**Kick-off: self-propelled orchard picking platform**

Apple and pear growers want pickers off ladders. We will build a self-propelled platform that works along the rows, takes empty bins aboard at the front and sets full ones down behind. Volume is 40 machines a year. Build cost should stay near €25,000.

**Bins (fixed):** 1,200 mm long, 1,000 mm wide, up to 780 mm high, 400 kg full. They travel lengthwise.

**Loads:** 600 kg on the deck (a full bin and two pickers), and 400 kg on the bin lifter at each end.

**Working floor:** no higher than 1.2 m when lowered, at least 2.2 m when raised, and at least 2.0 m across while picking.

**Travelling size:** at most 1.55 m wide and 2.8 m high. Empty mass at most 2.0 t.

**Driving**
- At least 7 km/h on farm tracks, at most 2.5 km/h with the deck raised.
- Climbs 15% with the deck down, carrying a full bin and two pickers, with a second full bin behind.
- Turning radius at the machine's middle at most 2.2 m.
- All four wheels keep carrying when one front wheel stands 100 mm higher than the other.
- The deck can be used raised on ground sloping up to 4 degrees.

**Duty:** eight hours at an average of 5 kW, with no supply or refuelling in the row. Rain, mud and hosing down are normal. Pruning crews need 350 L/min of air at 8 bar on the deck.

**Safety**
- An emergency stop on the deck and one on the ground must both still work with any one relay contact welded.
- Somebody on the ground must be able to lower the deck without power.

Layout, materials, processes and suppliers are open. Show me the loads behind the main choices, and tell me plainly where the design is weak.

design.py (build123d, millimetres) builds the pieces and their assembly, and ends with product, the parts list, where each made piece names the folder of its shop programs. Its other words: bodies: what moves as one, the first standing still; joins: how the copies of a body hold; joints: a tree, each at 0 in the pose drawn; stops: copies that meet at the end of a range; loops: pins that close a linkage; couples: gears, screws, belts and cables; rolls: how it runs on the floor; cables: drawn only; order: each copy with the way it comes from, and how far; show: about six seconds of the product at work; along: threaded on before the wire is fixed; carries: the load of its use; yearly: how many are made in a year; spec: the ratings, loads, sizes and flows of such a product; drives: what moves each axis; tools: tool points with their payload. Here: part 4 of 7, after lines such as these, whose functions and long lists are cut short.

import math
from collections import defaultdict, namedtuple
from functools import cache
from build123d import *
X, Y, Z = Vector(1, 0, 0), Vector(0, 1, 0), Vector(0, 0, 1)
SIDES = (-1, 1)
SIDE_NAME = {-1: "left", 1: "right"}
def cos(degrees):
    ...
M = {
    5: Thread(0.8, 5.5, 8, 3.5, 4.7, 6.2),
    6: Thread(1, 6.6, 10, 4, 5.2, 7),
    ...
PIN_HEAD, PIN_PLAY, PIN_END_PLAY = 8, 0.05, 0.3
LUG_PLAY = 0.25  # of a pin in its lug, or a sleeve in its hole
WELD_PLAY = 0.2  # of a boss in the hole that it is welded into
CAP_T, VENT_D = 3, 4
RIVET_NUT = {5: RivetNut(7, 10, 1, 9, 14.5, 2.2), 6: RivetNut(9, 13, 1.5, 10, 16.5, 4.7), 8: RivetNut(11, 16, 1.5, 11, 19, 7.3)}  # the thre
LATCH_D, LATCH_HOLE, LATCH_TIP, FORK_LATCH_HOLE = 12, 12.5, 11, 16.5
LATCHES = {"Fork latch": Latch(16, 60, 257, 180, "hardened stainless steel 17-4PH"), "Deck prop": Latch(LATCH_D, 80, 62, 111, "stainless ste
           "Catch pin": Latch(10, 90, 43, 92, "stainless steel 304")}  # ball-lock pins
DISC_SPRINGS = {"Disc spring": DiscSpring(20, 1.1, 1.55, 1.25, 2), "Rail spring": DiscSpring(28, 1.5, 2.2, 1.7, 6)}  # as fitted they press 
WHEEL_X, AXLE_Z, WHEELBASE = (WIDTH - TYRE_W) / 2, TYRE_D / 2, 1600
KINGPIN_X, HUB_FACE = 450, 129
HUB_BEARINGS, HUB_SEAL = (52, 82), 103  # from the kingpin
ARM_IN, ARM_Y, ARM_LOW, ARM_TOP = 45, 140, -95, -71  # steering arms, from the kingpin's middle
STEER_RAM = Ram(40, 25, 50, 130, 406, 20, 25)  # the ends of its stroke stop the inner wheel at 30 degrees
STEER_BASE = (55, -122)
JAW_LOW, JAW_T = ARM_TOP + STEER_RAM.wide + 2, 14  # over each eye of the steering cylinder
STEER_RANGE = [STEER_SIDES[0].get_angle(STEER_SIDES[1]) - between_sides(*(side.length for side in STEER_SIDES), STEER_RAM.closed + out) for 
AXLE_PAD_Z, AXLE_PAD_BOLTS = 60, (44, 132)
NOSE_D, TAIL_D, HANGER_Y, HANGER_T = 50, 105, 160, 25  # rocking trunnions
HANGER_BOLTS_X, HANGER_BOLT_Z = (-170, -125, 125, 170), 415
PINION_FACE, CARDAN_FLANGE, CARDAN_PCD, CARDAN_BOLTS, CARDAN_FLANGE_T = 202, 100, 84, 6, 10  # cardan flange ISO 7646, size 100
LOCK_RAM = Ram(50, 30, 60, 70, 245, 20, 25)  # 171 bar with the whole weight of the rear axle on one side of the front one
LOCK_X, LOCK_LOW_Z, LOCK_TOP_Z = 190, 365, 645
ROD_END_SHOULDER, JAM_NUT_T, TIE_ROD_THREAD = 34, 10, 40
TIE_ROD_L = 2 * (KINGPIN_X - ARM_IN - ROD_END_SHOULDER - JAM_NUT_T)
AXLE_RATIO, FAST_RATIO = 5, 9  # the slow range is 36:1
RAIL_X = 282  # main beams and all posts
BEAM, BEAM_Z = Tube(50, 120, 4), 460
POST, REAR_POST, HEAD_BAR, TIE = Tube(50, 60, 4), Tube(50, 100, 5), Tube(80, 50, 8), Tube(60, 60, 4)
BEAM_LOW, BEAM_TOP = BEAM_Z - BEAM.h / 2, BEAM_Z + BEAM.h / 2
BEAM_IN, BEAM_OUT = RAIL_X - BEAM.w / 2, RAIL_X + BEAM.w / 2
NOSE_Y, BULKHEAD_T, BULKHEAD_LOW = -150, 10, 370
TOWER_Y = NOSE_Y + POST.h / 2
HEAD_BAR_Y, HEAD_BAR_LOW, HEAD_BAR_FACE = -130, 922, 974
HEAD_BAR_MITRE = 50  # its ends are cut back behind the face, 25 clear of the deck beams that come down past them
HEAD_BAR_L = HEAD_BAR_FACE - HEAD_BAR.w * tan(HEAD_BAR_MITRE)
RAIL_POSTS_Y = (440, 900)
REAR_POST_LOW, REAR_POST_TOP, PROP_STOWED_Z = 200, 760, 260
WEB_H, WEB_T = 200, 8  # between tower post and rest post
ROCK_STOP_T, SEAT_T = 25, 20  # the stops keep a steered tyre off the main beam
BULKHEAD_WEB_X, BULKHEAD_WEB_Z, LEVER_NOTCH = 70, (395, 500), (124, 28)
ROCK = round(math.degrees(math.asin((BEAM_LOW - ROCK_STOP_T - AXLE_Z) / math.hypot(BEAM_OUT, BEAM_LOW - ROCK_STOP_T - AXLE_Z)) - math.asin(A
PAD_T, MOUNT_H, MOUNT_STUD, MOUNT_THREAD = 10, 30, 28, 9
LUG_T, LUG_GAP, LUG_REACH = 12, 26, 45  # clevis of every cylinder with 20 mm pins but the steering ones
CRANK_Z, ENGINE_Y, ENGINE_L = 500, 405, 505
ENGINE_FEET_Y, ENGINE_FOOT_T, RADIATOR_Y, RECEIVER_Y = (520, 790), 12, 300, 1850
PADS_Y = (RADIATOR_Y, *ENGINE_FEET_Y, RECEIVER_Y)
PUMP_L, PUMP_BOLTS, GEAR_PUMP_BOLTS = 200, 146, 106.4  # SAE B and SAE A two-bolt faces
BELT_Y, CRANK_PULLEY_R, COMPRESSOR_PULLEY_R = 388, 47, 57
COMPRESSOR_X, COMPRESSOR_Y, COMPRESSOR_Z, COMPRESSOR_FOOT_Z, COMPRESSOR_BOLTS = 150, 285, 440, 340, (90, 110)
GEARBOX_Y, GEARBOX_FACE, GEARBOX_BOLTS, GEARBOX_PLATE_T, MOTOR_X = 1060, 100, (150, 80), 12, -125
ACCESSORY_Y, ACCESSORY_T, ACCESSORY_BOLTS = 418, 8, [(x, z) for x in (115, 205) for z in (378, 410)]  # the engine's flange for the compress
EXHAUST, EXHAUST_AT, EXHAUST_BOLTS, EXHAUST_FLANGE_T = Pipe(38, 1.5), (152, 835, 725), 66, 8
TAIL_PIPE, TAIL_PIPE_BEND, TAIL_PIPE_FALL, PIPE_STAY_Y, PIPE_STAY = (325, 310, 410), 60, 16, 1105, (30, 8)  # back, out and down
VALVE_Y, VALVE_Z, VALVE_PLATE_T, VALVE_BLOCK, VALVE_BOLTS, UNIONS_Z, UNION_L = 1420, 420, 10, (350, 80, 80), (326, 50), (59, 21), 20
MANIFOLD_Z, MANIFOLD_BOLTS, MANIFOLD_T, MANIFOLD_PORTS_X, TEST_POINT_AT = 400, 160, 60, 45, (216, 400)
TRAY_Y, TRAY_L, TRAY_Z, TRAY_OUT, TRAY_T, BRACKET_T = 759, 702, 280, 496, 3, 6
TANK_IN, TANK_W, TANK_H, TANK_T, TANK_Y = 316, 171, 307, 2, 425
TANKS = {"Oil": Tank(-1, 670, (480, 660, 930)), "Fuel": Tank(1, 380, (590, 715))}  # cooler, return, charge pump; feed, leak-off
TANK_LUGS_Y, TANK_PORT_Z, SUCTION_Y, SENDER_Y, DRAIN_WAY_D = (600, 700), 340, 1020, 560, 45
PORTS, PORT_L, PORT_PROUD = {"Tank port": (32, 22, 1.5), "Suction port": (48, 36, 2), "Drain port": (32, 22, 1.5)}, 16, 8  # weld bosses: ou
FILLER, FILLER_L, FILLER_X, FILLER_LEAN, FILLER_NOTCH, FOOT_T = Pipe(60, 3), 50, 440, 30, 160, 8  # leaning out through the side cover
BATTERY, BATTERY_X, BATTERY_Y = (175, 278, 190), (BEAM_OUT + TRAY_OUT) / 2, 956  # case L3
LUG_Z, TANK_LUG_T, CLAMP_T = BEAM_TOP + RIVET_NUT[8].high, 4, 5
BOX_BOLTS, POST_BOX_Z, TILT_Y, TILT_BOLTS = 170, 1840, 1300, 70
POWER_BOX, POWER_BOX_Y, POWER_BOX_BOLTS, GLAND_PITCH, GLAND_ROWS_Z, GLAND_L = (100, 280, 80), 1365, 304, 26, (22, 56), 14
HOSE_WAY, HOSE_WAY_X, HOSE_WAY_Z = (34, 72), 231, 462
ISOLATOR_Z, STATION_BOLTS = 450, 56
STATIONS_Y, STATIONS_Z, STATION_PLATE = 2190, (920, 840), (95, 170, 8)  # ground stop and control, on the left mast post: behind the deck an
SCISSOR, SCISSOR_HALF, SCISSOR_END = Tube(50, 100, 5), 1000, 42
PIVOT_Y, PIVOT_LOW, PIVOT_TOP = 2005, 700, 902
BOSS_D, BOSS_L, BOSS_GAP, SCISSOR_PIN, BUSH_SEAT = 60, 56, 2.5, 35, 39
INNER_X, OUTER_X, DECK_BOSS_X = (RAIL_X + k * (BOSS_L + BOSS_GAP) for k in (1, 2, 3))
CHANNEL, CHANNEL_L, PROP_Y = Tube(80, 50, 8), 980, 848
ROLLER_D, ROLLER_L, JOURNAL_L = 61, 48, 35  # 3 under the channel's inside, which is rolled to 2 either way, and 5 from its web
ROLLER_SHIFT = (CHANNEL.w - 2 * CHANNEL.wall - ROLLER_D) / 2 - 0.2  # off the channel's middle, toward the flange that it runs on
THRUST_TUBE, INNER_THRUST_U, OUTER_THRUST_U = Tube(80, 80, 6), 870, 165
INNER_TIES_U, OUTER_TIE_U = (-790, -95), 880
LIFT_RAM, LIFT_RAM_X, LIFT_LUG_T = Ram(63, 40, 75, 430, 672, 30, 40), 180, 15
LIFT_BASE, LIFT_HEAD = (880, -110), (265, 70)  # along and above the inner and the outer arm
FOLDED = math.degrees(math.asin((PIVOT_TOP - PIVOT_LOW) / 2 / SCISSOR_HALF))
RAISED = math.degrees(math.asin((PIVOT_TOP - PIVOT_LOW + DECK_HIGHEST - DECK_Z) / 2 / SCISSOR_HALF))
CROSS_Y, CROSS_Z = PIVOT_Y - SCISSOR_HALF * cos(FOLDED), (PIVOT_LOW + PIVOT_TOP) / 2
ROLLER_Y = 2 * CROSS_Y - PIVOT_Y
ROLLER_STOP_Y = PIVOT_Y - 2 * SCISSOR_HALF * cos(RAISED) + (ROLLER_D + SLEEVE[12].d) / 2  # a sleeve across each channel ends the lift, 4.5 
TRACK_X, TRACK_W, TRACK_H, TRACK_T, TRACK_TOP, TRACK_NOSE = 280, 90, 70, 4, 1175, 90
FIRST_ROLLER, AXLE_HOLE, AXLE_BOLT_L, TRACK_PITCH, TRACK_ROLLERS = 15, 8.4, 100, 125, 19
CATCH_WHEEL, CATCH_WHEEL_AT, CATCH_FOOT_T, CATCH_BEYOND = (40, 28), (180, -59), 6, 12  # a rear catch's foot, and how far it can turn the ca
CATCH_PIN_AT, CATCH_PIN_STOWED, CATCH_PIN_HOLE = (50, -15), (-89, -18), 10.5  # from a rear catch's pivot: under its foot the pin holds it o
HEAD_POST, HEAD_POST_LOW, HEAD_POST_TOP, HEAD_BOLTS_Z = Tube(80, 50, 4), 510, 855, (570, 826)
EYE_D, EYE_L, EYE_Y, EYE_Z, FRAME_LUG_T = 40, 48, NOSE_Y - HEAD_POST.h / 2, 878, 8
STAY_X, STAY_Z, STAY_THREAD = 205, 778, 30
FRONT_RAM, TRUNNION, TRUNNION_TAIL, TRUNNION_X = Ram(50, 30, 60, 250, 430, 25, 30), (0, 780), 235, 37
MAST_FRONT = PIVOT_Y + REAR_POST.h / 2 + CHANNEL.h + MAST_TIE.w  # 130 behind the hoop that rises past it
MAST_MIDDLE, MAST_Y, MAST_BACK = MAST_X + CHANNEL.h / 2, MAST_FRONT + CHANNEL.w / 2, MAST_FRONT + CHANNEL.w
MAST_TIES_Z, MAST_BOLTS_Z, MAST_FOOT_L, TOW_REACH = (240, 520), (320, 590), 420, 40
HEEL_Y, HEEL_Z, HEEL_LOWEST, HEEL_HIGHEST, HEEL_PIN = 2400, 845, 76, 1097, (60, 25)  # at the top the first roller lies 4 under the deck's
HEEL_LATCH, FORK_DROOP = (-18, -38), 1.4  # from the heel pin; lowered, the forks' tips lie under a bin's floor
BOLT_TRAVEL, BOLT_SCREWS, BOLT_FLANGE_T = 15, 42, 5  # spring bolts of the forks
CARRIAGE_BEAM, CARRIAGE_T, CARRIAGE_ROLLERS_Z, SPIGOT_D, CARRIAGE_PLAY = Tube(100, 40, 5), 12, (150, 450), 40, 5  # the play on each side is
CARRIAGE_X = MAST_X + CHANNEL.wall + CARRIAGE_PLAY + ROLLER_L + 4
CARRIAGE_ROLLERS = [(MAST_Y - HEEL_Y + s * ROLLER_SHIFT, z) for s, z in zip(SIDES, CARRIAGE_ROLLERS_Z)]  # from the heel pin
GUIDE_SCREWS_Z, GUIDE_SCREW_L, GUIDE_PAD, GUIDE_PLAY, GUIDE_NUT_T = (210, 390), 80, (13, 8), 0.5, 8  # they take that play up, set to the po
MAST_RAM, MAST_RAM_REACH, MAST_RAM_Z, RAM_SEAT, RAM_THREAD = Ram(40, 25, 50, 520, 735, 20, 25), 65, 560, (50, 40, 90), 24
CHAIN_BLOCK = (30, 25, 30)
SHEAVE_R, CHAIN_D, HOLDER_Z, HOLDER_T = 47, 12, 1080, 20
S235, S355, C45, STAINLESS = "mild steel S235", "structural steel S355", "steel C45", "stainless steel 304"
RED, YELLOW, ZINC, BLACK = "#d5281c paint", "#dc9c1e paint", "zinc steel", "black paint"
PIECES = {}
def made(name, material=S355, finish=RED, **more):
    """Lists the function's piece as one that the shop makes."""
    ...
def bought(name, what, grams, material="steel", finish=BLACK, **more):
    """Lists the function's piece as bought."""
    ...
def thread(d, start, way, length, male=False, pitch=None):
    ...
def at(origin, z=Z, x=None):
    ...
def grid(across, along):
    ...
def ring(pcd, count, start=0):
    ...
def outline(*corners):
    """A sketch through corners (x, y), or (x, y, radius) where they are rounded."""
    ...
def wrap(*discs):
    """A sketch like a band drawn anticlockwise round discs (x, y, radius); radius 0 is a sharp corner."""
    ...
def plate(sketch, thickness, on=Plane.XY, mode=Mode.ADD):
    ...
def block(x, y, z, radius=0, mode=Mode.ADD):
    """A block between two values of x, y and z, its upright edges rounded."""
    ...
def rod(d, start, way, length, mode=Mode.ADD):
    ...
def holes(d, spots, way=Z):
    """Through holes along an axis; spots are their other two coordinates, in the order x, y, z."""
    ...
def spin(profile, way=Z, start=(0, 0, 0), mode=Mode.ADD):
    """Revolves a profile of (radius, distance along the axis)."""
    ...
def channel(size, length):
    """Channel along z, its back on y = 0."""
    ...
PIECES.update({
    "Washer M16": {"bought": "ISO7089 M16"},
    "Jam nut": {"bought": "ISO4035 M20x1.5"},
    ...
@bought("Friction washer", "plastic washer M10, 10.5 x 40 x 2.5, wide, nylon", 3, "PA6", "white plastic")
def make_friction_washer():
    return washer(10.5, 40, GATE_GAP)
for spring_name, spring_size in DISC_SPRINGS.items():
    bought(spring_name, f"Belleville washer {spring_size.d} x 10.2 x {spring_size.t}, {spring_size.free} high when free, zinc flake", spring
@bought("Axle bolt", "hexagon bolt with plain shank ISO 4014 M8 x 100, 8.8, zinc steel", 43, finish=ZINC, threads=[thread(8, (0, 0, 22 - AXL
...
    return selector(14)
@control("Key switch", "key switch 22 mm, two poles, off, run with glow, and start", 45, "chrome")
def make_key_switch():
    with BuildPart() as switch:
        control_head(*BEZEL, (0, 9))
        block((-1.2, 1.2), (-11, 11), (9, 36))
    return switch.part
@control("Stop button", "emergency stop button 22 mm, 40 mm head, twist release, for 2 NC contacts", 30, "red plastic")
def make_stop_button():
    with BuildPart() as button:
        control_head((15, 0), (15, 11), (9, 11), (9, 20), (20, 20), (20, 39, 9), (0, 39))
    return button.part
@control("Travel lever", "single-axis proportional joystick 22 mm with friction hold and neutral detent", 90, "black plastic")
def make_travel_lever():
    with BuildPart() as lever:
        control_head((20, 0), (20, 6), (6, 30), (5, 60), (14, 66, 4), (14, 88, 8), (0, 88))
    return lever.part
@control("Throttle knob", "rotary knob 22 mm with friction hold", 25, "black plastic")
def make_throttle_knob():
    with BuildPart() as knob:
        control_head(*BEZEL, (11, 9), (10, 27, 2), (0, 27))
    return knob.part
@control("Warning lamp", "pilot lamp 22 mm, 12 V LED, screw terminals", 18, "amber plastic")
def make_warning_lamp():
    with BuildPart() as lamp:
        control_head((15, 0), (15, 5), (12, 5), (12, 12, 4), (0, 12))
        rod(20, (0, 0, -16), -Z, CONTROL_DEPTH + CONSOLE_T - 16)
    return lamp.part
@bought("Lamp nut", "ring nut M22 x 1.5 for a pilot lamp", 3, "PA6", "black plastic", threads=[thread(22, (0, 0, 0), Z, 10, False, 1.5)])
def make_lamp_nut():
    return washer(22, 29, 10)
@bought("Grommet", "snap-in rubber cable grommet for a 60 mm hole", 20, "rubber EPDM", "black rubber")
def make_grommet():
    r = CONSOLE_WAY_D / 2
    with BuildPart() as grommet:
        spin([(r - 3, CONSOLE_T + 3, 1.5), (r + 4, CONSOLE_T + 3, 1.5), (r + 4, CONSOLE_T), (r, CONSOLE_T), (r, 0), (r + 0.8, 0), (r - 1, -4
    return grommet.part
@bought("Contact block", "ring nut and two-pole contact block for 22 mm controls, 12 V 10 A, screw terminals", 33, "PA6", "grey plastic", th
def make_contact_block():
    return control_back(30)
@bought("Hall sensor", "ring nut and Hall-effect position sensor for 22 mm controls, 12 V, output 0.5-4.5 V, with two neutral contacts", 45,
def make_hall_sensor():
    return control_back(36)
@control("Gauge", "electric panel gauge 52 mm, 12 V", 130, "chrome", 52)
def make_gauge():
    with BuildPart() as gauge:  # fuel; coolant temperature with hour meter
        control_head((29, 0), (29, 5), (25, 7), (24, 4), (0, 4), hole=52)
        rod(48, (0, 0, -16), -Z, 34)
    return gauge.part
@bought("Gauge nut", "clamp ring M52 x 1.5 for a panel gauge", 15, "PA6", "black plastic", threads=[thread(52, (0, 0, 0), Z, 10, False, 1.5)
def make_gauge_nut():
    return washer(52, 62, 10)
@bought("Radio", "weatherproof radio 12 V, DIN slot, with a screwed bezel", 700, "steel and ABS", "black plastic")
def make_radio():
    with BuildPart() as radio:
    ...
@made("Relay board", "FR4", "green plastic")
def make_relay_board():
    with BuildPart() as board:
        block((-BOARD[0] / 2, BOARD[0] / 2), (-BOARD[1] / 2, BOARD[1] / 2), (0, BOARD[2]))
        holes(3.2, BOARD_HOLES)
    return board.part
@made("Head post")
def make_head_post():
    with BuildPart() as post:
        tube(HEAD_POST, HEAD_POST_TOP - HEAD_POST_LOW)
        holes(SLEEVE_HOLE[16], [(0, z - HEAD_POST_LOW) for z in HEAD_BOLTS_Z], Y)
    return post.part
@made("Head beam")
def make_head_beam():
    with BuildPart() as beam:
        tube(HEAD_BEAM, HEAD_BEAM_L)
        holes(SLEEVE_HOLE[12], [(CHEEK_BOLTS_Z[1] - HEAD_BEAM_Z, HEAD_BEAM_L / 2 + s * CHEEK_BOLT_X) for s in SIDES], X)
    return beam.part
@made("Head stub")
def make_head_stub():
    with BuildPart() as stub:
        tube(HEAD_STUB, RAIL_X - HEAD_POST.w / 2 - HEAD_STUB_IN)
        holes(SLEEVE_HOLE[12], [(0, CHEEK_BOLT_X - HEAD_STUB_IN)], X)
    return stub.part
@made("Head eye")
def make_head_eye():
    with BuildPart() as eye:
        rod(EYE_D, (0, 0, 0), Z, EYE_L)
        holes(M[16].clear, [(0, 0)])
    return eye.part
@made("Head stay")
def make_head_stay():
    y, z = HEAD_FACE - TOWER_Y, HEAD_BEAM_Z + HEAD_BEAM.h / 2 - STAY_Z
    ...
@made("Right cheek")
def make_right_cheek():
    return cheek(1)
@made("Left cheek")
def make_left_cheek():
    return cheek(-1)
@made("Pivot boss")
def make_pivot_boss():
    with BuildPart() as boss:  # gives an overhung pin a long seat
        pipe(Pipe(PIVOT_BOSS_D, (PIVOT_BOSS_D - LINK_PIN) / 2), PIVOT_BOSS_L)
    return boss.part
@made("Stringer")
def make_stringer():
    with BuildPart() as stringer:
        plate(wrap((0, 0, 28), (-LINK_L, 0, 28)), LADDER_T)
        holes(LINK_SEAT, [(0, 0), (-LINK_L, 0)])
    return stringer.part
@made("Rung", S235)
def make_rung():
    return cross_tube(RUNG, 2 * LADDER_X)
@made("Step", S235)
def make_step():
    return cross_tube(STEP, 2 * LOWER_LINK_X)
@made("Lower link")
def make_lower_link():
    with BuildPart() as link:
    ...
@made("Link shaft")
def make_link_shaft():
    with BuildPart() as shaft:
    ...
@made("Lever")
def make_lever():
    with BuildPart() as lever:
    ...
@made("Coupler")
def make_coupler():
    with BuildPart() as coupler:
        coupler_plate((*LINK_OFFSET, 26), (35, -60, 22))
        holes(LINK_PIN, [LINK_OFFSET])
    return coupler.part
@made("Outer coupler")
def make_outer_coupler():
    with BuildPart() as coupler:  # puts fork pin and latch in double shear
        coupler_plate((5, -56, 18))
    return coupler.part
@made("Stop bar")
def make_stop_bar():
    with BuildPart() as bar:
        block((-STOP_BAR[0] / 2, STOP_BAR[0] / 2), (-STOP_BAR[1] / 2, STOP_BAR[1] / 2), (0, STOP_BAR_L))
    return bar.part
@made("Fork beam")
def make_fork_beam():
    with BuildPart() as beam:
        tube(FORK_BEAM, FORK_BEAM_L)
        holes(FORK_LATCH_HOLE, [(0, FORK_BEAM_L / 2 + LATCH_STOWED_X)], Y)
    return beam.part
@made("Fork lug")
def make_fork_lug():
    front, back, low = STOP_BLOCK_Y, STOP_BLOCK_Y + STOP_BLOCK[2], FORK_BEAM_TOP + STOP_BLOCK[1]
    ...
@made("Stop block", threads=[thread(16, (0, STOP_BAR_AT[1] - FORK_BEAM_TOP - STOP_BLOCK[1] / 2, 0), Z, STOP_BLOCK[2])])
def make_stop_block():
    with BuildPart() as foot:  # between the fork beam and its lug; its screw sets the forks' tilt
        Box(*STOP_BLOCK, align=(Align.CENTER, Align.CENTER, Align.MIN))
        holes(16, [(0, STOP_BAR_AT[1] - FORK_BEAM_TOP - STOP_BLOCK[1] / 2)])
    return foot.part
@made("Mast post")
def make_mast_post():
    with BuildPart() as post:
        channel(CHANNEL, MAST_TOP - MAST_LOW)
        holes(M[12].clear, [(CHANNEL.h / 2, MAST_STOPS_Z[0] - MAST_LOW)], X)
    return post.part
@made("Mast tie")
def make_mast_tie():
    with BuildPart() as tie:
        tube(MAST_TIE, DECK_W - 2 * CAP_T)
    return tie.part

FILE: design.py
@made("Mast foot")
def make_mast_foot():
    with BuildPart() as foot:
        channel(CHANNEL, MAST_FOOT_L)
        holes(M[16].clear, [(0, z - REAR_POST_LOW) for z in MAST_BOLTS_Z], Y)
    return foot.part


STATIONS_MIDDLE = sum(STATIONS_Z) / 2


@made("Station plate")
def make_station_plate():
    w, h, t = STATION_PLATE
    with BuildPart() as shelf:
        plate(outline((-w, -h / 2, 10), (0, -h / 2), (0, h / 2), (-w, h / 2, 10)), t)
        holes(6, [(STATIONS_Y - MAST_FRONT, z - STATIONS_MIDDLE + s * STATION_BOLTS / 2) for z in STATIONS_Z for s in SIDES])
    return shelf.part


@made("Tow jaw")
def make_tow_jaw():
    with BuildPart() as jaw:
        plate(wrap((0, 0, 24), (-70, -TOW_REACH, 0), (70, -TOW_REACH, 0)), LUG_T)
        holes(20 + LUG_PLAY, [(0, 0)])
    return jaw.part


@made("Ram seat")
def make_ram_seat():
    with BuildPart() as seat:
        Box(*RAM_SEAT, align=(Align.CENTER, Align.CENTER, Align.MIN))
        holes(M[16].clear, [(0, MAST_RAM_REACH)], Y)
    return seat.part


@made("Barrel holder")
def make_barrel_holder():
    r, post = MAST_RAM.tube / 2, CHANNEL.h / 2
    with BuildPart() as holder:  # carries the chain's fixed end; the barrel's valve passes its open side, and is then turned forward
        plate(outline((-post, -MAST_RAM_REACH), (post, -MAST_RAM_REACH), (r + 7, -r), (r + 7, r + 5, 14), (-r - 7, r + 5, 4), (-r - 7, -r)), HOLDER_T)
        holes(2 * r + LUG_PLAY, [(0, 0)])
        holes(12, [(0, -SHEAVE_R)])
        block((-2 * r, 0), (-COIL_D / 2 - 2, COIL_D / 2 + 2), (0, HOLDER_T), mode=Mode.SUBTRACT)
    return holder.part


@made("Chain block")
def make_chain_block():
    with BuildPart() as anchor:
        Box(*CHAIN_BLOCK, align=(Align.CENTER, Align.CENTER, Align.MIN))
        holes(12, [(0, 0)])
    return anchor.part


@bought("Chain anchor", "leaf chain anchor bolt M12 for chain AL 522", 90, finish=ZINC, threads=[thread(12, (0, 0, 0), -Z, 22, True)])
def make_chain_anchor():
    with BuildPart() as anchor:
        rod(12, (0, 0, 0), -Z, 22)
        block((-9, 9), (-9, 9), (0, 30), 3)
    return anchor.part


SHEAVE_PROFILE = [(11.5, 0), (SHEAVE_R + 2, 0), (SHEAVE_R + 2, 4), (SHEAVE_R - CHAIN_D / 2, 4), (SHEAVE_R - CHAIN_D / 2, 21), (SHEAVE_R + 2, 21), (SHEAVE_R + 2, 25), (11.5, 25)]


@made("Sheave", C45, ZINC)
def make_sheave():
    with BuildPart() as sheave:
        spin(SHEAVE_PROFILE)
    return sheave.part


CARRIAGE_BEAM_AT = (HEEL_PIN[1] + CARRIAGE_BEAM.w / 2, -HEEL_PIN[1] - CARRIAGE_BEAM.h / 2)  # from the heel pin


@made("Carriage beam")
def make_carriage_beam():
    return cross_tube(CARRIAGE_BEAM, 2 * CARRIAGE_X)


@made("Carriage side")
def make_carriage_side():
    y, top = MAST_Y - HEEL_Y, CARRIAGE_ROLLERS_Z[1] + 40
    with BuildPart() as side:
        plate(outline((10, -70, 20), (132, -70, 4), (132, -18, 6), (y + 70, 180, 60), (y + 40, top, 25), (y - 36, top, 25), (y - 36, 100, 40)), CARRIAGE_T)
        holes(SPIGOT_D + WELD_PLAY, CARRIAGE_ROLLERS)
        holes(16, [(y, z) for z in GUIDE_SCREWS_Z])
    return side.part


@bought("Guide screw", "thrust screw M16 x 80 with hexagon socket and a PA6 sliding pad, zinc steel", 90, finish=ZINC, threads=[thread(16, (0, 0, GUIDE_PAD[1]), Z, GUIDE_SCREW_L - GUIDE_PAD[1], True)])
def make_guide_screw():
    (d, t), end = GUIDE_PAD, GUIDE_SCREW_L
    with BuildPart() as screw:
        spin([(0, 0), (d / 2, 0, 1), (d / 2, t), (8, t), (8, end - 1), (7, end), (0, end)])
        plate(outline(*ring(8 / cos(30), 6)), 10, Plane.XY.offset(end - 10), Mode.SUBTRACT)
    return screw.part


@made("Heel lug")
def make_heel_lug():
    (y, z), (w, h, _) = CARRIAGE_BEAM_AT, CARRIAGE_BEAM
    with BuildPart() as lug:
        plate(outline((y - w / 2, z - h / 2 + 8), (y - w / 2, z + h / 2), (y + 30, z + h / 2), (15, 30, 20), (-30, 30, 20), (-30, -20, 10), (-51, -28, 6), (-51, z - h / 2 + 8, 8)), LUG_T)
        holes(20 + LUG_PLAY, [(0, 0)])
        holes(LATCH_HOLE, [HEEL_LATCH])
        holes(6, [(HEEL_LATCH[0] + s * BOLT_SCREWS / 2, HEEL_LATCH[1]) for s in SIDES])
    return lug.part


SPRING_BOLT = "spring bolt 12 mm with knob, travel 15, on a two-hole flange, 10 kN across"


@bought("Spring bolt case", SPRING_BOLT, 110, finish=ZINC)
def make_spring_bolt_case():
    with BuildPart() as case:
        block((-BOLT_SCREWS / 2 - 8, BOLT_SCREWS / 2 + 8), (-12, 12), (0, BOLT_FLANGE_T), 8)
        rod(20, (0, 0, 0), Z, 50)
        holes(LATCH_D, [(0, 0)])
        holes(M[6].clear, [(s * BOLT_SCREWS / 2, 0) for s in SIDES])
    return case.part


@bought("Spring bolt", SPRING_BOLT, 85, "steel with a PA6 knob", "black plastic")
def make_spring_bolt():
    r, tip = (LATCH_D - PIN_PLAY) / 2, -LUG_T - BOLT_TRAVEL + 5
    with BuildPart() as bolt:
        spin([(0, tip), (r - 2, tip), (r, tip + 2), (r, 50), (9, 50), (9, 60), (13, 66, 3), (13, 76, 5), (0, 76)])
    return bolt.part


# ---------------------------------------------------------------- putting it together

PLACES, BODIES = defaultdict(list), defaultdict(list, chassis=[])
JOINS, GROUPS, JOINTS, LOOPS, STOPS, COUPLES, DRIVES = ([] for _ in range(7))


def xyz(vector):
    return [round(c, 5) for c in Vector(vector)]


def along_x(x, y, z):
    return at((x, y, z), X, Y)


def along_y(x, y, z):
    return at((x, y, z), Y, -X)


def sideways(x, y, z, thickness):
    """A plate that stands lengthwise, from x away from the middle."""
    return along_x(x if x > 0 else x - thickness, y, z)


def crossways(side, x, y, z, thickness):
    """A plate that stands across the machine, from y to the rear; its own x points to that side."""
    return at((x, y + thickness * (side > 0), z), -side * Y, side * X)


def handed(side):
    return Rot(0, 0, 90 - 90 * side)


def opening(origin, along, toward):
    """A channel or angle, open toward that way."""
    return at(origin, along, toward.cross(along))


def clevis(middle):
    """Where the two lugs of a small cylinder's clevis begin."""
    return middle - LUG_GAP / 2 - LUG_T, middle + LUG_GAP / 2

class Unit:
    """What is put together in one place, step by step, in a frame of its own. Moves lead from a piece's place outward."""

    def __init__(self, name, body, frame=Location()):
        self.name, self.body, self.frame, self.steps = name, body, frame, []

    def point(self, *where):
        return (self.frame * Pos(*where)).position

    def turned(self, way):
        return self.point(way) - self.frame.position

    def add(self, piece, place, body=None):
        PLACES[piece].append(self.frame * place)
        copy = f"{piece}-{len(PLACES[piece])}"
        BODIES[body or self.body].append(copy)
        return copy

    def step(self, copies, *moves, **more):
        step, moves = {"put": copies, **more}, [self.turned(move) for move in moves]
        if len(moves) == 1:
            step.update({"from": xyz(moves[0].normalized()), "travel": round(moves[0].length, 1)})
        elif moves:
            step["path"] = [xyz(move) for move in moves]
        self.steps.append(step)

    def put(self, piece, places, *moves, body=None, across=(), **joins):
        """One step. Each copy is welded to all of across, and joined to its own partner in weld, press, crimp or snap."""
        copies = [self.add(piece, place, body) for place in (places if isinstance(places, list) else [places])]
        JOINS.extend([copy, other, "weld"] for copy in copies for other in across)
        for kind, partners in joins.items():
            JOINS.extend([copy, other, kind] for copy, other in zip(copies, partners, strict=True))
        self.step(copies, *moves)
        return copies

    def pair(self, piece, place, *moves, body=None, across=(), **joins):
        """A left and a right copy; the moves are the right one's."""
        return [self.put(piece, place(s), *[Vector(s * m.X, m.Y, m.Z) for m in moves], body=body, across=across, **{kind: [partners[k]] for kind, partners in joins.items()})[0]
                for k, s in enumerate(SIDES)]

    def fit(self, unit, *moves, **more):
        GROUPS.append({"group": unit.name, "steps": unit.steps})
        self.step([f"@{unit.name}"], *moves, **more)

    def tie(self, place, round_about, piece="Cable tie"):
        copy = self.add(piece, place)
        JOINS.append([copy, round_about, "tie"])
        self.step([copy], in_place="tied")

    def nuts(self, d, spots, way, travel, *moves, body=None):
        PIECES[f"Lock nut M{d}"] = {"bought": f"ISO7040 M{d}"}
        return self.put(f"Lock nut M{d}", [at(spot, way) for spot in spots], way * (travel + 2), *moves, body=body)

    def bolts(self, d, length, spots, way, grip=None, body=None, room=2, then=()):
        """Heads at the spots, shanks along way; lock nuts beyond the grip, if there is one. Bolts in tapped holes go in with thread-locking compound."""
        PIECES[f"Bolt M{d}x{length}"] = {"bought": f"ISO4017 M{d}x{length}"}
        copies = self.put(f"Bolt M{d}x{length}", [at(spot, -way) for spot in spots], -way * (length + room), *then, body=body)
        if grip:
            self.nuts(d, [Vector(spot) + way * grip for spot in spots], way, length - grip + room, body=body)
        return copies

    def rivet_nuts(self, d, spots, way, sections):
        self.put(f"Rivet nut M{d}", [at(spot, way) for spot in spots], way * (RIVET_NUT[d].deep + 2), crimp=sections)

    def axles(self, spots, way, room=2):
        """Bolts across a track or fork; the lock nut is drawn tight where there is a spacer, and elsewhere run on only until it touches."""
        copies = self.put("Axle bolt", [at(spot, -way) for spot in spots], -way * (AXLE_BOLT_L + 2))
        self.nuts(8, [spot + way * TRACK_W for spot in spots], way, AXLE_BOLT_L - TRACK_W + room)
        return copies

    def stiff_pivot(self, length, spot, way, grip, spring="Disc spring", nested=1):
        """A bolt whose lock nut squeezes disc springs."""
        size = DISC_SPRINGS[spring]
        self.bolts(10, length, [spot], way)
        for k in range(nested):
            self.put(spring, at(spot + way * (grip + k * size.t), way), way * (length - grip + 2))
        self.nuts(10, [spot + way * (grip + (nested - 1) * size.t + size.fitted)], way, length - grip)

    def latch(self, name, piece, seat, way):
        """A pin that is drawn by hand, until only its tip is left in the hole."""
        grip = LATCHES[piece].grip
        self.put(piece, at(seat, way, Y), way * (grip + LATCH_TIP + 2), body=name)
        joint(name, self.body, self.point(seat), self.turned(way), "slide", range=[0, grip], comes_out=True)  # its balls keep it in until its button is pressed

    def pins(self, name, spots, way, body=None, room=2):
        """The nut draws up on the pin's shoulder, so the joint keeps its end play."""
        size = PINS[name]
        self.put(name, [at(spot, -way) for spot in spots], -way * (size.grip + size.tail + room), body=body)
        ends, washer_t = [Vector(spot) + way * (size.grip + PIN_END_PLAY) for spot in spots], 4 * (size.d >= M[size.thread].flats)
        if washer_t:
            self.put("Pin washer", [at(end, way) for end in ends], way * (size.tail + 2), body=body)
        self.nuts(size.thread, [end + way * washer_t for end in ends], way, size.tail - washer_t, body=body)

    def sleeves(self, name, middles, way, sections):
        """Pushed in from that way, welded, and dressed flush."""
        length = SLEEVES[name][1]
        self.put(name, [at(Vector(middle) - way * length / 2, way) for middle in middles], way * (length + 2), weld=sections)

    def cylinder(self, name, kind, size, base, head, axis, on, to, *moves, tail=0):
        """A cylinder pinned to two bodies, and the loop that it closes."""
        way = (Vector(head) - Vector(base)).normalized()
        out = (Vector(head) - Vector(base)).length + tail - size.closed
        place = at(Vector(base) - way * tail, way.cross(axis), way)
        parts = [self.add(f"{kind} barrel", place, f"{name} barrel"), self.add(f"{kind} rod", place * Pos(out, 0, 0), f"{name} rod")]
        self.step(parts, *moves)
        joint(f"{name} barrel", on, self.point(base), self.turned(axis))
        joint(f"{name} rod", f"{name} barrel", self.point(base), self.turned(way), "slide", range=[-out, size.stroke - out])
        LOOPS.append({"between": [f"{name} rod", to], "at": xyz(self.point(head)), "axis": xyz(self.turned(axis))})
        return parts

    def roller(self, seat, way):
        """A bushed steel roller on the stub whose shoulder is at seat."""
        place = at(seat, way)  # it turns on its bush, and is listed with the body that carries it
        roller = Unit(f"channel roller {len(PLACES['Channel roller']) + 1}", self.body, self.frame * place * Pos(0, 0, 0.2))
        roller.put("Scissor bush", Pos(0, 0, 2.5), -Z * 36, press=roller.put("Channel roller", Pos()))
        self.fit(roller, way * (JOURNAL_L + 2))
        self.put("Roller washer", place * Pos(0, 0, JOURNAL_L), way * 20)
        self.bolts(16, 25, [Vector(seat) + way * (JOURNAL_L + 3)], -way, room=20)


def joint(name, on, where, axis, kind="hinge", moves=None, **more):
    JOINTS.append({"name": name, "type": kind, "on": on, "moves": moves or name, "at": xyz(where), "axis": xyz(axis), **more})


def stop(name, value, *between):
    STOPS.append({"joint": name, "at": value, "between": list(between)})


def drive(name, by, rated, peak, speed, **more):
    DRIVES.append({"joint": name, "by": by, "rated": rated, "peak": peak, "speed": speed, **more})


def geared(follows, driver, ratio, *between):
    COUPLES.append({"follows": follows, "drive": driver, "ratio": ratio, "between": list(between), "unit": True})


def weld(*pairs):
    JOINS.extend([a, b, "weld"] for a, b in pairs)


def scissor_stop(x, z):
    return Pos(x, ROLLER_STOP_Y, z - SLEEVES["Stop sleeve"][1] / 2)


def weld_chassis(m):
    bulkhead = m.put("Inner bulkhead", crossways(1, 0, -NOSE_Y, 0, BULKHEAD_T))
    beams = m.pair("Main beam", lambda s: along_y(s * RAIL_X, NOSE_Y, BEAM_Z), X * 30, across=bulkhead)
    ribs = m.put("Bulkhead web", [sideways(s * BULKHEAD_WEB_X, 0, 0, BULKHEAD_T) for s in SIDES], -Y * 30, across=bulkhead)
    nose = m.put("Front bulkhead", crossways(1, 0, NOSE_Y - BULKHEAD_T, 0, BULKHEAD_T), -Y * 30, across=beams + ribs)
    m.put("Gearbox plate", Pos(0, GEARBOX_Y, AXLE_Z + GEARBOX_TOP), -Z * 50, across=beams)
    m.put("Valve plate", Pos(0, VALVE_Y, VALVE_Z - VALVE_PLATE_T), -Z * 50, across=beams)

    def both(piece, place, *moves, **joins):
        return m.put(piece, [place(s) for s in SIDES], *moves, **joins)

    posts = both("Rear post", lambda s: Pos(s * RAIL_X, PIVOT_Y, REAR_POST_LOW), Y * 30, weld=beams)
    m.sleeves("Rear post sleeve", [(s * RAIL_X, PIVOT_Y, z) for z in MAST_BOLTS_Z for s in SIDES], Y, posts * 2)
    both("Arm cap", lambda s: Pos(s * RAIL_X, PIVOT_Y, REAR_POST_TOP), Z * 20, weld=posts)
    both("Pin boss", lambda s: along_x(s * RAIL_X - BOSS_L / 2, PIVOT_Y, PIVOT_LOW), X * 70, weld=posts)
    m.put("Rear tie", along_x(-BEAM_IN, PIVOT_Y, BEAM_Z), Y * 100, across=posts)
    both("Rock stop", lambda s: along_y(s * RAIL_X, -35, BEAM_LOW - ROCK_STOP_T / 2), -Z * 30, weld=beams)
    risers = both("Axle riser", lambda s: Pos(s * RAIL_X, WHEELBASE, AXLE_Z + AXLE_PAD_Z + SEAT_T), -Z * 30, weld=beams)
    both("Axle seat", lambda s: Pos(s * RAIL_X, WHEELBASE, AXLE_Z + AXLE_PAD_Z), -Z * 30, weld=risers)
    for y in PADS_Y:
        both("Mount pad", lambda s: Pos(s * RAIL_X, y, BEAM_TOP), Z * 30, weld=beams)
    m.put("Mount pad", Pos(RAIL_X, PIPE_STAY_Y, BEAM_TOP), Z * 30, weld=beams[1:])

    rails = []
    for y in RAIL_POSTS_Y:
        rails += both("Rail post", lambda s: Pos(s * RAIL_X, y, BEAM_TOP), Z * 30, weld=beams)
        both("Post cap", lambda s: Pos(s * RAIL_X, y, RAIL_POST_TOP), Z * 20, weld=rails[-2:])
    rests = both("Rest post", lambda s: Pos(s * RAIL_X, 0, BEAM_TOP), Z * 30, weld=beams)
    both("Mount pad", lambda s: Pos(s * RAIL_X, 0, REST_TOP), Z * 30, weld=rests)
    for y in clevis(0):
        both("Lock lug", lambda s: crossways(s, s * LOCK_X, y, LOCK_TOP_Z, LUG_T), Z * 330, weld=rests)
    channels = m.pair("Roller channel", lambda s: opening((s * BEAM_OUT, 0, PIVOT_LOW + ROLLER_SHIFT), Y, s * X), X * 30, weld=rests)
    weld(*zip(channels * 2, rails))
    m.put("Stop sleeve", [scissor_stop(s * (BEAM_OUT + CHANNEL.h / 2), PIVOT_LOW + ROLLER_SHIFT) for s in SIDES], Y * 60, weld=channels)

    towers = both("Tower post", lambda s: Pos(s * RAIL_X, TOWER_Y, BEAM_TOP), Z * 30, weld=beams)
    webs = m.pair("Post web", lambda s: along_x(s * RAIL_X - WEB_T / 2, 0, sum(HEAD_BOLTS_Z) / 2), X * 60, weld=towers)
    weld(*zip(webs, rests))
    m.sleeves("Tower sleeve", [(s * RAIL_X, TOWER_Y, z) for z in HEAD_BOLTS_Z for s in SIDES], -Y, towers * 2)
    m.pair("Stay boss", lambda s: at((s * STAY_X, TOWER_Y, STAY_Z), s * X), -X * 30, weld=towers)
    bar = m.put("Head bar", along_x(-HEAD_BAR_L / 2, HEAD_BAR_Y, HEAD_BAR_LOW + HEAD_BAR.h / 2), Z * 30, across=towers)
    m.pair("Bar cap", lambda s: Pos(s * HEAD_BAR_L / 2, HEAD_BAR_Y, HEAD_BAR_LOW + HEAD_BAR.h / 2) * Rot(0, 0, s * HEAD_BAR_MITRE) * at((0, 0, 0), s * X, Y), X * 20, across=bar)
    for x in (BEAM_IN - FRAME_LUG_T, BEAM_OUT):
        both("Frame lug", lambda s: sideways(s * x, EYE_Y, EYE_Z, FRAME_LUG_T), -Y * 110, weld=towers, across=bar)
    both("Trunnion lug", lambda s: sideways(s * TRUNNION_X, *TRUNNION, LUG_T), -Z * 40, across=bar)

    brackets = [m.pair("Tray bracket", lambda s: crossways(s, 0, y, 0, BRACKET_T), X * 30, weld=beams) for y in (TRAY_Y - TRAY_L / 2 - BRACKET_T, TRAY_Y + TRAY_L / 2)]
    trays = both("Tray", lambda s: Pos(0, TRAY_Y, TRAY_Z) * handed(s), -Z * 60, weld=brackets[0])
    weld(*zip(trays, brackets[1]))
    for x, y, turn, z in ((0, 1, 0, 0), (0, -1, 180, 0), (-1, 0, 90, 5), (1, 0, -90, 5)):
        side = Pos(BATTERY_X + x * (BATTERY[0] / 2 + 1), BATTERY_Y + y * (BATTERY[1] / 2 + 0.2), TRAY_Z + TRAY_T + z) * Rot(0, 0, turn)
        m.put("Battery cleat", side * along_y(0, 0, 0), Z * 40, weld=trays[1:])
    both("Rubber mount", lambda s: Pos(s * RAIL_X, 0, REST_TOP + PAD_T), Z * (MOUNT_STUD + 2))
    m.put("Hose guard", [along_y(s * HOSE_WAY_X, y, HOSE_WAY_Z) for s in SIDES for y in (NOSE_Y - BULKHEAD_T, -NOSE_Y)], Y * 16, snap=(nose + bulkhead) * 2)
    for s, beam, spots in zip(SIDES, beams, (TANK_LUGS_Y, (*TANK_LUGS_Y, BATTERY_Y, *POWER_BOX_FEET_Y))):
        m.rivet_nuts(8, [(s * RAIL_X, y, BEAM_TOP) for y in spots], Z, [beam] * len(spots))
    m.rivet_nuts(6, [(BEAM_OUT, PIVOT_Y, ISOLATOR_Z + k * STATION_BOLTS / 2) for k in SIDES], X, posts[1:] * 2)
    m.rivet_nuts(5, [(-RAIL_X, TILT_Y + s * TILT_BOLTS / 2, BEAM_TOP) for s in SIDES], Z, beams[:1] * 2)
    m.rivet_nuts(5, [(BEAM_IN, 0, z) for z in LIMIT_BOLTS_Z], -X, rests[1:] * 2)


def build_axle(end, frame, body):
    """An axle with its steering; returns it, its housing, pinion and differential, and its hubs by name."""
    axle = Unit(f"{end} axle", body, frame)
    parts = [axle.add("Axle housing", Pos()), axle.add("Axle pinion", Pos(), "driveline"), axle.add("Axle differential", Pos(), f"{end} differential")]
    joint(f"{end} differential", body, axle.point(), X)
    names, hubs = {}, {}
    for s in SIDES:
        kingpin = Pos(s * KINGPIN_X, 0, 0) * handed(s)
        name = names[s] = f"{end} {SIDE_NAME[1 if axle.point(X * s).X > 0 else -1]}"
        hubs[name] = axle.add("Axle hub", kingpin, f"{name} wheel")
        parts += [hubs[name], axle.add("Axle knuckle", kingpin, f"{name} knuckle"), axle.add("Hub seal", kingpin * at(X * HUB_SEAL, X), f"{name} knuckle")]
        for seat in (at(X * (HUB_BEARINGS[0] + 19.75), -X), at(X * HUB_BEARINGS[1], X)):  # back to back
            parts += [axle.add("Hub bearing cup", kingpin * seat, f"{name} knuckle"), axle.add("Hub bearing cone", kingpin * seat, f"{name} wheel")]
        if s < 0:
            joint(f"{end} steering", body, axle.point(kingpin.position), Z, moves=f"{name} knuckle", range=STEER_RANGE)
        else:
            joint(f"{name} knuckle", body, axle.point(kingpin.position), Z)
        joint(f"{name} wheel", f"{name} knuckle", axle.point(kingpin.position), X)
    axle.step(parts)

    arm_x, eye_z, tie_z = KINGPIN_X - ARM_IN, ARM_TOP + 1 + STEER_RAM.wide / 2, ARM_LOW - 1 - STEER_RAM.wide / 2
    steering = Unit(f"{end} steering cylinder", f"{end} steering barrel", frame)
    ram = steering.cylinder(f"{end} steering", "Steering", STEER_RAM, (*STEER_BASE, eye_z), (-arm_x, -ARM_Y, eye_z), Z, body, f"{names[-1]} knuckle")
    if end == "rear":  # the band is opened, and passed under the transfer pipe
        seat = frame.inverse() * PLACES["Steering barrel"][-1] * Pos(CENTRE_SWITCH_AT, 0, 0)
        switch, band = *steering.put("Centre switch", seat, Plane(seat).y_dir * 20), steering.add("Switch band", seat)
        JOINS.extend([band, held, "clamp"] for held in (ram[0], switch))
        steering.step([band], in_place="opened")
    axle.fit(steering, -Y * 120)
    drive(f"{end} steering", ram, 1250, 1700, 15)  # 120 and 160 bar on the rod side
    for lock in STEER_RANGE:
        stop(f"{end} steering", lock, *ram)
    axle.pins("Steering pin", [(*STEER_BASE, JAW_LOW + JAW_T)], -Z)
    axle.pins("Steering pin", [(-arm_x, -ARM_Y, JAW_LOW + JAW_T)], -Z, f"{names[-1]} knuckle")

    tie = Unit(f"{end} tie rod", f"{end} tie rod", frame * Pos(0, ARM_Y, tie_z))
    tie.put("Tie rod", along_x(-TIE_ROD_L / 2, 0, 0))
    for s in SIDES:
        eye = Unit(f"{names[s]} rod end", tie.body, tie.frame * Pos(s * arm_x, 0, 0) * handed(-s))
        eye.put("Rod end", Pos())
        eye.put("Jam nut", along_x(ROD_END_SHOULDER, 0, 0), X * 50)
        tie.fit(eye, X * s * 40)
    axle.fit(tie, -Z * 60)
    for s in SIDES:
        axle.pins("Tie pin", [(s * arm_x, ARM_Y, JAW_LOW + JAW_T)], -Z, f"{names[s]} knuckle")
    joint(tie.body, f"{names[-1]} knuckle", tie.point(-X * arm_x), Z)
    LOOPS.append({"between": [tie.body, f"{names[1]} knuckle"], "at": xyz(tie.point(X * arm_x)), "axis": xyz(Z)})
    return axle, parts[:3], hubs


def fit_running_gear(m):
    joint("axle rocking", "chassis", Z * AXLE_Z, Y, moves="front axle", range=[-ROCK, ROCK], holds_by=["Lock barrel-1", "Lock rod-1"])  # both lock cylinders hold it, on shut valves
    front, (housing, front_pinion, front_differential), front_hubs = build_axle("front", Pos(0, 0, AXLE_Z), "front axle")
    for end, s in (("Nose", -1), ("Tail", 1)):
        hanger = Unit(f"{end.lower()} hanger", "chassis", front.frame * at(Y * s * HANGER_Y, s * Y, -s * X))
        hanger.put(f"{end} bush", Pos(), Z * 30, press=hanger.put(f"{end} hanger", Pos()))
        front.fit(hanger, Y * s * 50)
    m.fit(front, -Z * 300)
    for s in SIDES:
        m.bolts(16, 60, [(x, s * (HANGER_Y + HANGER_T), HANGER_BOLT_Z) for x in HANGER_BOLTS_X], -s * Y, HANGER_T + BULKHEAD_T, room=45)
        stop("axle rocking", -s * ROCK, housing, f"Rock stop-{1 + (s > 0)}")
        m.cylinder(f"{SIDE_NAME[s]} lock", "Lock", LOCK_RAM, (s * LOCK_X, 0, LOCK_TOP_Z), (s * LOCK_X, 0, LOCK_LOW_Z), -s * Y, "chassis", "front axle", -X * s * 52, Y * 70, Z * 620)
    for z, body in ((LOCK_LOW_Z, "front axle"), (LOCK_TOP_Z, "chassis")):
        m.pins("Clevis pin", [(s * LOCK_X, -clevis(0)[0], z) for s in SIDES], -Y, body, room=12)
    m.put("Bleed point", [at((s * TEST_POINT_AT[0], NOSE_Y - BULKHEAD_T, TEST_POINT_AT[1]), -Y) for s in SIDES], -Y * 20)
    m.put("Lock manifold", Pos(0, -HANGER_Y - HANGER_T, MANIFOLD_Z), -Y * 40)
    m.bolts(8, 80, [(s * MANIFOLD_BOLTS / 2, -HANGER_Y - HANGER_T - MANIFOLD_T, MANIFOLD_Z) for s in SIDES], Y)

    rear, (_, rear_pinion, rear_differential), rear_hubs = build_axle("rear", Pos(0, WHEELBASE, AXLE_Z) * Rot(0, 0, 180), "chassis")
    m.fit(rear, -Z * 300)
    m.bolts(12, 35, [(s * RAIL_X + x, WHEELBASE + y, AXLE_Z + AXLE_PAD_Z - 15) for s in SIDES for x, y in grid(*AXLE_PAD_BOLTS)], Z)

    case, motor = Pos(0, GEARBOX_Y, AXLE_Z), Pos(MOTOR_X, GEARBOX_Y, AXLE_Z)
    gearbox = [m.add("Gearbox", case), m.add("Output shaft", case, "driveline"), m.add("Travel motor", motor), m.add("Motor shaft", motor, "travel motor")]
    m.step(gearbox, -Z * 300)
    m.bolts(12, 30, [(x, GEARBOX_Y + y, AXLE_Z + GEARBOX_TOP + GEARBOX_PLATE_T) for x, y in grid(*GEARBOX_BOLTS)], -Z)
    for name, (near, far) in CARDANS.items():
        m.put(f"{name} cardan shaft", Pos(0, near, AXLE_Z), -Z * 200, body="driveline")
        for y, way in ((near + CARDAN_FLANGE_T, -Y), (far - CARDAN_FLANGE_T, Y)):
            for half in SIDES:  # from below, from above
                m.bolts(8, 20, [(x, y, AXLE_Z + z) for x, z in CARDAN_HOLES if z * half > 0], way, body="driveline", then=[Z * half * 45])
    joint("driveline", "chassis", case.position, Y)
    joint("travel motor", "chassis", motor.position, Y)
    # The fast range with both differentials locked; unlocked, the wheels of an axle turn apart
    geared("front differential", "front left wheel", 1, front_differential, front_hubs["front left"])
    geared("front right wheel", "front differential", 1, front_hubs["front right"], front_differential)
    geared("driveline", "front differential", -AXLE_RATIO, front_pinion, front_differential)
    geared("travel motor", "driveline", -FAST_RATIO, gearbox[3], gearbox[1])
    geared("rear differential", "driveline", -1 / AXLE_RATIO, rear_differential, rear_pinion)
    for name, hub in rear_hubs.items():
        geared(f"{name} wheel", "rear differential", 1, hub, rear_differential)
    drive("front left wheel", gearbox[2:], 1600, 2300, 450, brake=True)


def weld_tank(name, fittings, lid):
    """A tank on its tray, the lugs over the main beam."""
    side, length, _ = TANKS[name]
    tank = Unit(f"{name.lower()} tank", "chassis", Pos(side * TANK_IN, TANK_Y + length * (side < 0), TRAY_Z + TRAY_T) * handed(side))
    back = tank.put(f"{name} tank back", Pos())
    front = tank.put(f"{name} tank front", Pos(), X * 30, across=back)
    for y, way in ((0, -Y), (length - TANK_T, Y)):
        tank.put("Tank end", crossways(1, 0, y, 0, TANK_T), way * 20, across=back + front)
    for piece, face, way in tank_ports(name):
        tank.put(piece, at(face, -way), way * (PORT_L + 4), across=front if way == -Z else back)
    tank.put("Tank lug", [Pos(RAIL_X - TANK_IN, along_tank(name, y), LUG_Z - TRAY_Z - TRAY_T) for y in TANK_LUGS_Y], -X * 20, across=back)
    filler = Pos(FILLER_X - TANK_IN, along_tank(name, TRAY_Y), TANK_H) * Rot(0, FILLER_LEAN, 0)
    neck = tank.put("Filler neck", filler, Z * 20, across=back)
    for piece, (_, face, way) in zip(fittings, tank_ports(name)):
        tank.put(piece, at(face, way, -Y), way * TANK_H)
    tank.put(lid, filler * Pos(0, 0, FILLER_L), Plane(filler).z_dir * (DIPSTICK_L + 10), press=neck)
    return tank


def weld_tail_pipe():
    tail = Unit("tail pipe", "chassis")
    tube = tail.put("Tail pipe", Pos(EXHAUST_AT))
    tail.put("Exhaust flange", at(EXHAUST_AT, Y, X), -Y * 20, across=tube)
    tail.put("Pipe stay", Pos(RAIL_X, PIPE_STAY_Y, BEAM_TOP + PAD_T + MOUNT_H), -Y * 30, across=tube)
    return tail


def fit_box(unit, piece, place, bolts):
    out = Plane(place).z_dir
    unit.put(piece, place, out * 30)
    unit.bolts(5, 20, [(place * Pos(0, s * bolts / 2, 3)).position for s in SIDES], -out)


def fit_station(m, piece, side, x, y, z, bolt):
    m.put(piece, at((side * x, y, z), side * X, side * Y), X * side * 30)
    m.bolts(6, bolt, [(side * (x + 4), y, z + k * STATION_BOLTS / 2) for k in SIDES], -side * X)


def fit_power_pack(m):
    pad_z = BEAM_TOP + PAD_T
    feet = [(s * RAIL_X, y) for s in SIDES for y in ENGINE_FEET_Y]
    m.put("Rubber mount", [Pos(x, y, pad_z) for x, y in (*feet, (RAIL_X, PIPE_STAY_Y))], Z * (MOUNT_STUD + 2))
    m.put("Valve bank", Pos(0, VALVE_Y, VALVE_Z), Z * 220)
    m.bolts(8, 90, [(x, VALVE_Y + y, VALVE_Z + VALVE_BLOCK[2]) for x, y in grid(*VALVE_BOLTS)], -Z)

    pack, crank = Unit("power pack", "chassis"), Pos(0, ENGINE_Y, CRANK_Z)
    engine = [pack.add("Engine", crank), pack.add("Crankshaft", crank, "crankshaft")]
    pack.step(engine)
    face = ENGINE_Y + ENGINE_L
    pack.step([pack.add("Travel pump", Pos(0, face, CRANK_Z)), pack.add("Pump shaft", Pos(0, face, CRANK_Z), "crankshaft")], Y * 60)
    pack.bolts(12, 30, [(s * PUMP_BOLTS / 2, face + 14, CRANK_Z) for s in SIDES], -Y)
    pack.put("Gear pump", Pos(0, face + PUMP_L, CRANK_Z), Y * 30)
    pack.bolts(10, 25, [(0, face + PUMP_L + 12, CRANK_Z + s * GEAR_PUMP_BOLTS / 2) for s in SIDES], -Y)
    pack.put("Compressor bracket", Pos(0, COMPRESSOR_Y, COMPRESSOR_FOOT_Z), -Y * 60)
    pack.bolts(10, 25, [(x, ACCESSORY_Y - ACCESSORY_T, z) for x, z in ACCESSORY_BOLTS], Y)
    place = Pos(COMPRESSOR_X, COMPRESSOR_Y, COMPRESSOR_Z)
    compressor = [pack.add("Compressor", place), pack.add("Compressor clutch", place, "compressor")]
    pack.step(compressor, -Y * 200)
    pack.bolts(10, 20, [(COMPRESSOR_X + x, COMPRESSOR_Y + y, COMPRESSOR_FOOT_Z - ACCESSORY_T) for x, y in grid(*COMPRESSOR_BOLTS)], Z)
    m.fit(pack, Z * 650)
    m.bolts(10, 20, [(x, y, pad_z + MOUNT_H + ENGINE_FOOT_T) for x, y in feet], -Z)
    joint("compressor", "chassis", place.position, Y)
    joint("crankshaft", "chassis", crank.position, Y)
    drive("crankshaft", engine, 52, 62, 21600)
    belt = m.add("Belt", Pos(0, BELT_Y, CRANK_Z))
    m.step([belt], in_place="wound")  # slipped over both pulleys before the compressor is drawn tight
    COUPLES.append({"follows": "compressor", "drive": "crankshaft", "between": [compressor[1], engine[1]], "belt": belt})  # with the clutch engaged

    for piece, y in (("Radiator", RADIATOR_Y), ("Air receiver", RECEIVER_Y)):
        m.put(piece, Pos(0, y, pad_z), Z * 460)
        m.bolts(10, 20, [(s * RAIL_X, y, pad_z + FOOT_T) for s in SIDES], -Z)

    m.fit(weld_tank("Oil", ["Tank union"] * 3 + ["Suction elbow"], "Dipstick cap"), Z * 30, -X * 260)
    m.fit(weld_tank("Fuel", ["Fuel cock", "Tank union", "Fuel sender"], "Filler cap"), Z * 30, X * 260)
    m.bolts(8, 25, [(s * RAIL_X, y, LUG_Z + TANK_LUG_T) for s in SIDES for y in TANK_LUGS_Y], -Z)
    m.put("Drain plug", [at((s * (TANK_IN + TANK_W / 2), TRAY_Y, TRAY_Z + TRAY_T), -Z) for s in SIDES], -Z * 20)
    m.put("Battery", Pos(BATTERY_X, BATTERY_Y, TRAY_Z + TRAY_T), Z * 30, X * 200)
    m.put("Battery clamp", Pos(RAIL_X, BATTERY_Y, LUG_Z), Z * 60, X * 260)
    m.bolts(8, 25, [(RAIL_X, BATTERY_Y, LUG_Z + CLAMP_T)], -Z)
    m.put("Power box", Pos(RAIL_X, POWER_BOX_Y, LUG_Z), Z * 30)
    m.bolts(8, 25, [(RAIL_X, y, LUG_Z + TANK_LUG_T) for y in POWER_BOX_FEET_Y], -Z)
    fit_box(m, "Tilt switch", Pos(-RAIL_X, TILT_Y, BEAM_TOP + RIVET_NUT[5].high), TILT_BOLTS)
    m.fit(weld_tail_pipe(), Z * 600)
    m.bolts(8, 20, [Vector(EXHAUST_AT) + (s * EXHAUST_BOLTS / 2, EXHAUST_FLANGE_T, 0) for s in SIDES], -Y)
    m.bolts(10, 16, [(RAIL_X, PIPE_STAY_Y, pad_z + MOUNT_H + PIPE_STAY[1])], -Z)

    fit_station(m, "Isolator", 1, BEAM_OUT + RIVET_NUT[6].high, PIVOT_Y, ISOLATOR_Z, 25)
    for s in SIDES:
        m.latch(f"{SIDE_NAME[s]} prop", "Deck prop", (s * BEAM_OUT, PIVOT_Y, PROP_STOWED_Z), s * X)
    x = BEAM_IN - RIVET_NUT[5].high
    m.put("Deck switch", at((x, 0, LIMIT_BOLTS_Z[0]), -X, -Y), -X * 30)
    m.bolts(5, 35, [(x - 20, 0, z) for z in LIMIT_BOLTS_Z], X)


def weld_scissor_frame(name, x, tilt, inner):
    """Two arms with their bosses and roller stubs; y runs along the arms from the crossing."""
    frame = Unit(name, name, Pos(0, CROSS_Y, CROSS_Z) * Rot(tilt, 0, 0))
    half, inward = SCISSOR_HALF + SCISSOR_END, x - SCISSOR.w / 2
    tie = frame.put("Inner thrust tube" if inner else "Outer tie", along_x(-inward, INNER_THRUST_U if inner else OUTER_TIE_U, 0))
    arms = frame.pair("Scissor arm", lambda s: along_y(s * x, -half, 0), X * 30, across=tie)
    for y, way in ((half, Y), (-half - CAP_T, -Y)):
        frame.put("Arm cap", [along_y(s * x, y, 0) for s in SIDES], way * 20, weld=arms)
    if inner:
        frame.put("Inner tie", [along_x(-inward, u, 0) for u in INNER_TIES_U], Z * 100, across=arms)
    else:
        tie = frame.put("Outer thrust tube", along_x(10 - x - SCISSOR.w / 2, OUTER_THRUST_U, (SCISSOR.h + THRUST_TUBE.h) / 2), Z * 30, across=arms)
    lugs = [s * LIFT_RAM_X + k for s in SIDES for k in (-LIFT_LUG_T - (LIFT_RAM.wide + 1) / 2, (LIFT_RAM.wide + 1) / 2)]
    piece, pin, way = ("Lift base lug", LIFT_BASE, -Z) if inner else ("Lift head lug", LIFT_HEAD, Y)
    frame.put(piece, [along_x(k, *pin) for k in lugs], way * 30, across=tie)

    out = 1 if inner else -1  # the side of the rollers
    for s, arm in zip(SIDES, arms):
        def face(y, facing):
            return at((s * (x + facing * BOSS_L / 2), y, 0), s * facing * X)

        frame.put("Arm stub", face(-SCISSOR_HALF, out) * Pos(0, 0, BOSS_GAP), X * s * out * 70, weld=[arm])
        for y, flange in ((0, 1), (SCISSOR_HALF, -out)):
            bushed = inner or y
            boss = frame.put("Bushed boss" if bushed else "Pin boss", face(y, flange) * Pos(0, 0, -BOSS_L), X * s * 70, weld=[arm])
            if bushed:
                frame.put("Scissor flanged bush", face(y, flange), X * s * flange * 30, press=boss)
                frame.put("Scissor bush", face(y, flange) * Pos(0, 0, -BOSS_L), -X * s * flange * 35, press=boss)
        frame.roller((s * (x + out * (BOSS_L / 2 + BOSS_GAP)), -SCISSOR_HALF, 0), X * s * out)
    return frame


def fit_scissor(m):
    inner = weld_scissor_frame("inner frame", INNER_X, -FOLDED, True)
    outer = weld_scissor_frame("outer frame", OUTER_X, FOLDED, False)
    joint("deck lift", "chassis", (0, PIVOT_Y, PIVOT_LOW), -X, moves=inner.body, range=[0, RAISED - FOLDED])
    joint("scissor crossing", inner.body, inner.point(), X, moves=outer.body)
    joint("deck pivot", outer.body, (0, PIVOT_Y, PIVOT_TOP), X, moves="deck")
    for rail, rollers, z in (("chassis", outer.body, PIVOT_LOW), ("deck", inner.body, PIVOT_TOP)):
        LOOPS.append({"type": "slot", "between": [rail, rollers], "at": [0, ROLLER_Y, z], "axis": xyz(X), "along": xyz(Y)})

    scissor = Unit("scissor", outer.body)
    scissor.fit(outer)
    scissor.fit(inner, inner.turned(-Y * 2150))
    for s in SIDES:
        scissor.pins("Scissor pin", [(s * (INNER_X - BOSS_L / 2), CROSS_Y, CROSS_Z)], s * X)
        base, head = inner.point(s * LIFT_RAM_X, *LIFT_BASE), outer.point(s * LIFT_RAM_X, *LIFT_HEAD)
        ram = scissor.cylinder(f"{SIDE_NAME[s]} lift", "Lift", LIFT_RAM, base, head, -X, inner.body, outer.body, -Z * 300)
        for eye, body in ((base, inner.body), (head, outer.body)):
            scissor.pins("Lift pin", [eye - X * s * PINS["Lift pin"].grip / 2], s * X, body)
    drive("deck lift", ram, 24700, 27200, 4, brake=True)  # both cylinders from the rests, at 100 bar and at the port relief's 110, which limits the load; one is named, and the brake is their holding valves
    stop("deck lift", RAISED - FOLDED, next(copy for copy in BODIES[outer.body] if copy.startswith("Channel roller")), "Stop sleeve-1")
    m.fit(scissor, -Y * 51, Z * 400)
    for s in SIDES:
        m.pins("Scissor pin", [(s * (RAIL_X - BOSS_L / 2), PIVOT_Y, PIVOT_LOW)], s * X)


def bin_rollers(unit, place, side, axles, white=0, room=2):
    """Staggered rollers on through bolts in a track or fork, which stands at place."""
    spots = [(place * Pos(0, *axle)).position for axle in axles]
    for piece, start, way in (("White roller", white, side * X), ("Black roller", 1 - white, -side * X)):
        rollers = Unit(f"{piece.lower()}s from {len(PLACES[piece]) + 1}", unit.body, unit.frame)
        rollers.put(piece, [at(spot, way) for spot in spots[start::2]])  # they turn on their spacers, and are listed with the body that carries them
        rollers.put("Roller spacer", [at(spot - way * SPACER_L / 2, way) for spot in spots[start::2]], way * (SPACER_L + 2))
        unit.fit(rollers, Plane(place).z_dir * 50)
    unit.axles([spot + X * side * TRACK_W / 2 for spot in spots], -side * X, room)

def bin_catch(unit, name, place, side, trough, pivot, nose=1, foot=False):
    """A bin that comes over the nose rides the catch flat; the heavier nose then drops, and the tail stands in the bin's way back."""
    slope, beyond = catch_slope(pivot), CATCH_BEYOND * foot
    catch = Unit(name, name, unit.frame * place * Pos(0, *pivot) * handed(nose) * Rot(-slope, 0, 0))
    sleeve = catch.put("Catch sleeve", along_x(-HUB_L / 2, 0, 0))
    ramp = catch.put("Catch plate", Pos(0, 0, CATCH_R), Z * 20, across=sleeve)
    if foot:
        catch.put("Catch foot", along_x(-CATCH_FOOT_T / 2, 0, 0), -Z * 20, across=ramp)
    unit.fit(catch, Plane(place).z_dir * 190)
    if foot:  # the wheels' lock nut, too, is run on only until it touches
        hub, half = (unit.frame.inverse() * catch.frame * Pos(0, *CATCH_WHEEL_AT)).position, CATCH_FOOT_T / 2 + CATCH_WHEEL[1]
        unit.pair("Catch wheel", lambda s: at(hub + X * s * CATCH_FOOT_T / 2, s * X), X * 20, body=name)
        unit.bolts(8, 80, [hub + X * side * half], -side * X, 2 * half, body=name)
    _, rest = unit.axles([(place * Pos(0, *spot)).position + X * side * TRACK_W / 2 for spot in catch_bolts(pivot, nose, beyond)], -side * X)
    joint(name, unit.body, catch.point(), catch.turned(X), range=[0, slope + beyond], holds_by="load")
    stop(name, 0, *ramp, trough)
    stop(name, slope + beyond, *ramp, rest)


def build_fork(unit, end, place, side, on=()):
    """Two halves, the rollers and the catch; returns a half."""
    half = unit.put(f"{end} fork left half", place, *[Z * 30] * len(on), across=on)
    unit.put(f"{end} fork right half", place, Z * 30, across=[*half, *on])
    bin_rollers(unit, place, side, fork_axles(end))
    bin_catch(unit, f"{end.lower()} {SIDE_NAME[side]} catch", place, side, *half, fork_catch(end), foot=end == "Rear")
    if end == "Rear":  # where the ground falls away, the catch is lifted by hand and pinned
        stowed = place * Pos(0, *fork_catch(end)) * Pos(side * TRACK_W / 2, *CATCH_PIN_STOWED)
        unit.latch(f"rear {SIDE_NAME[side]} catch pin", "Catch pin", stowed.position, side * X)
    return half
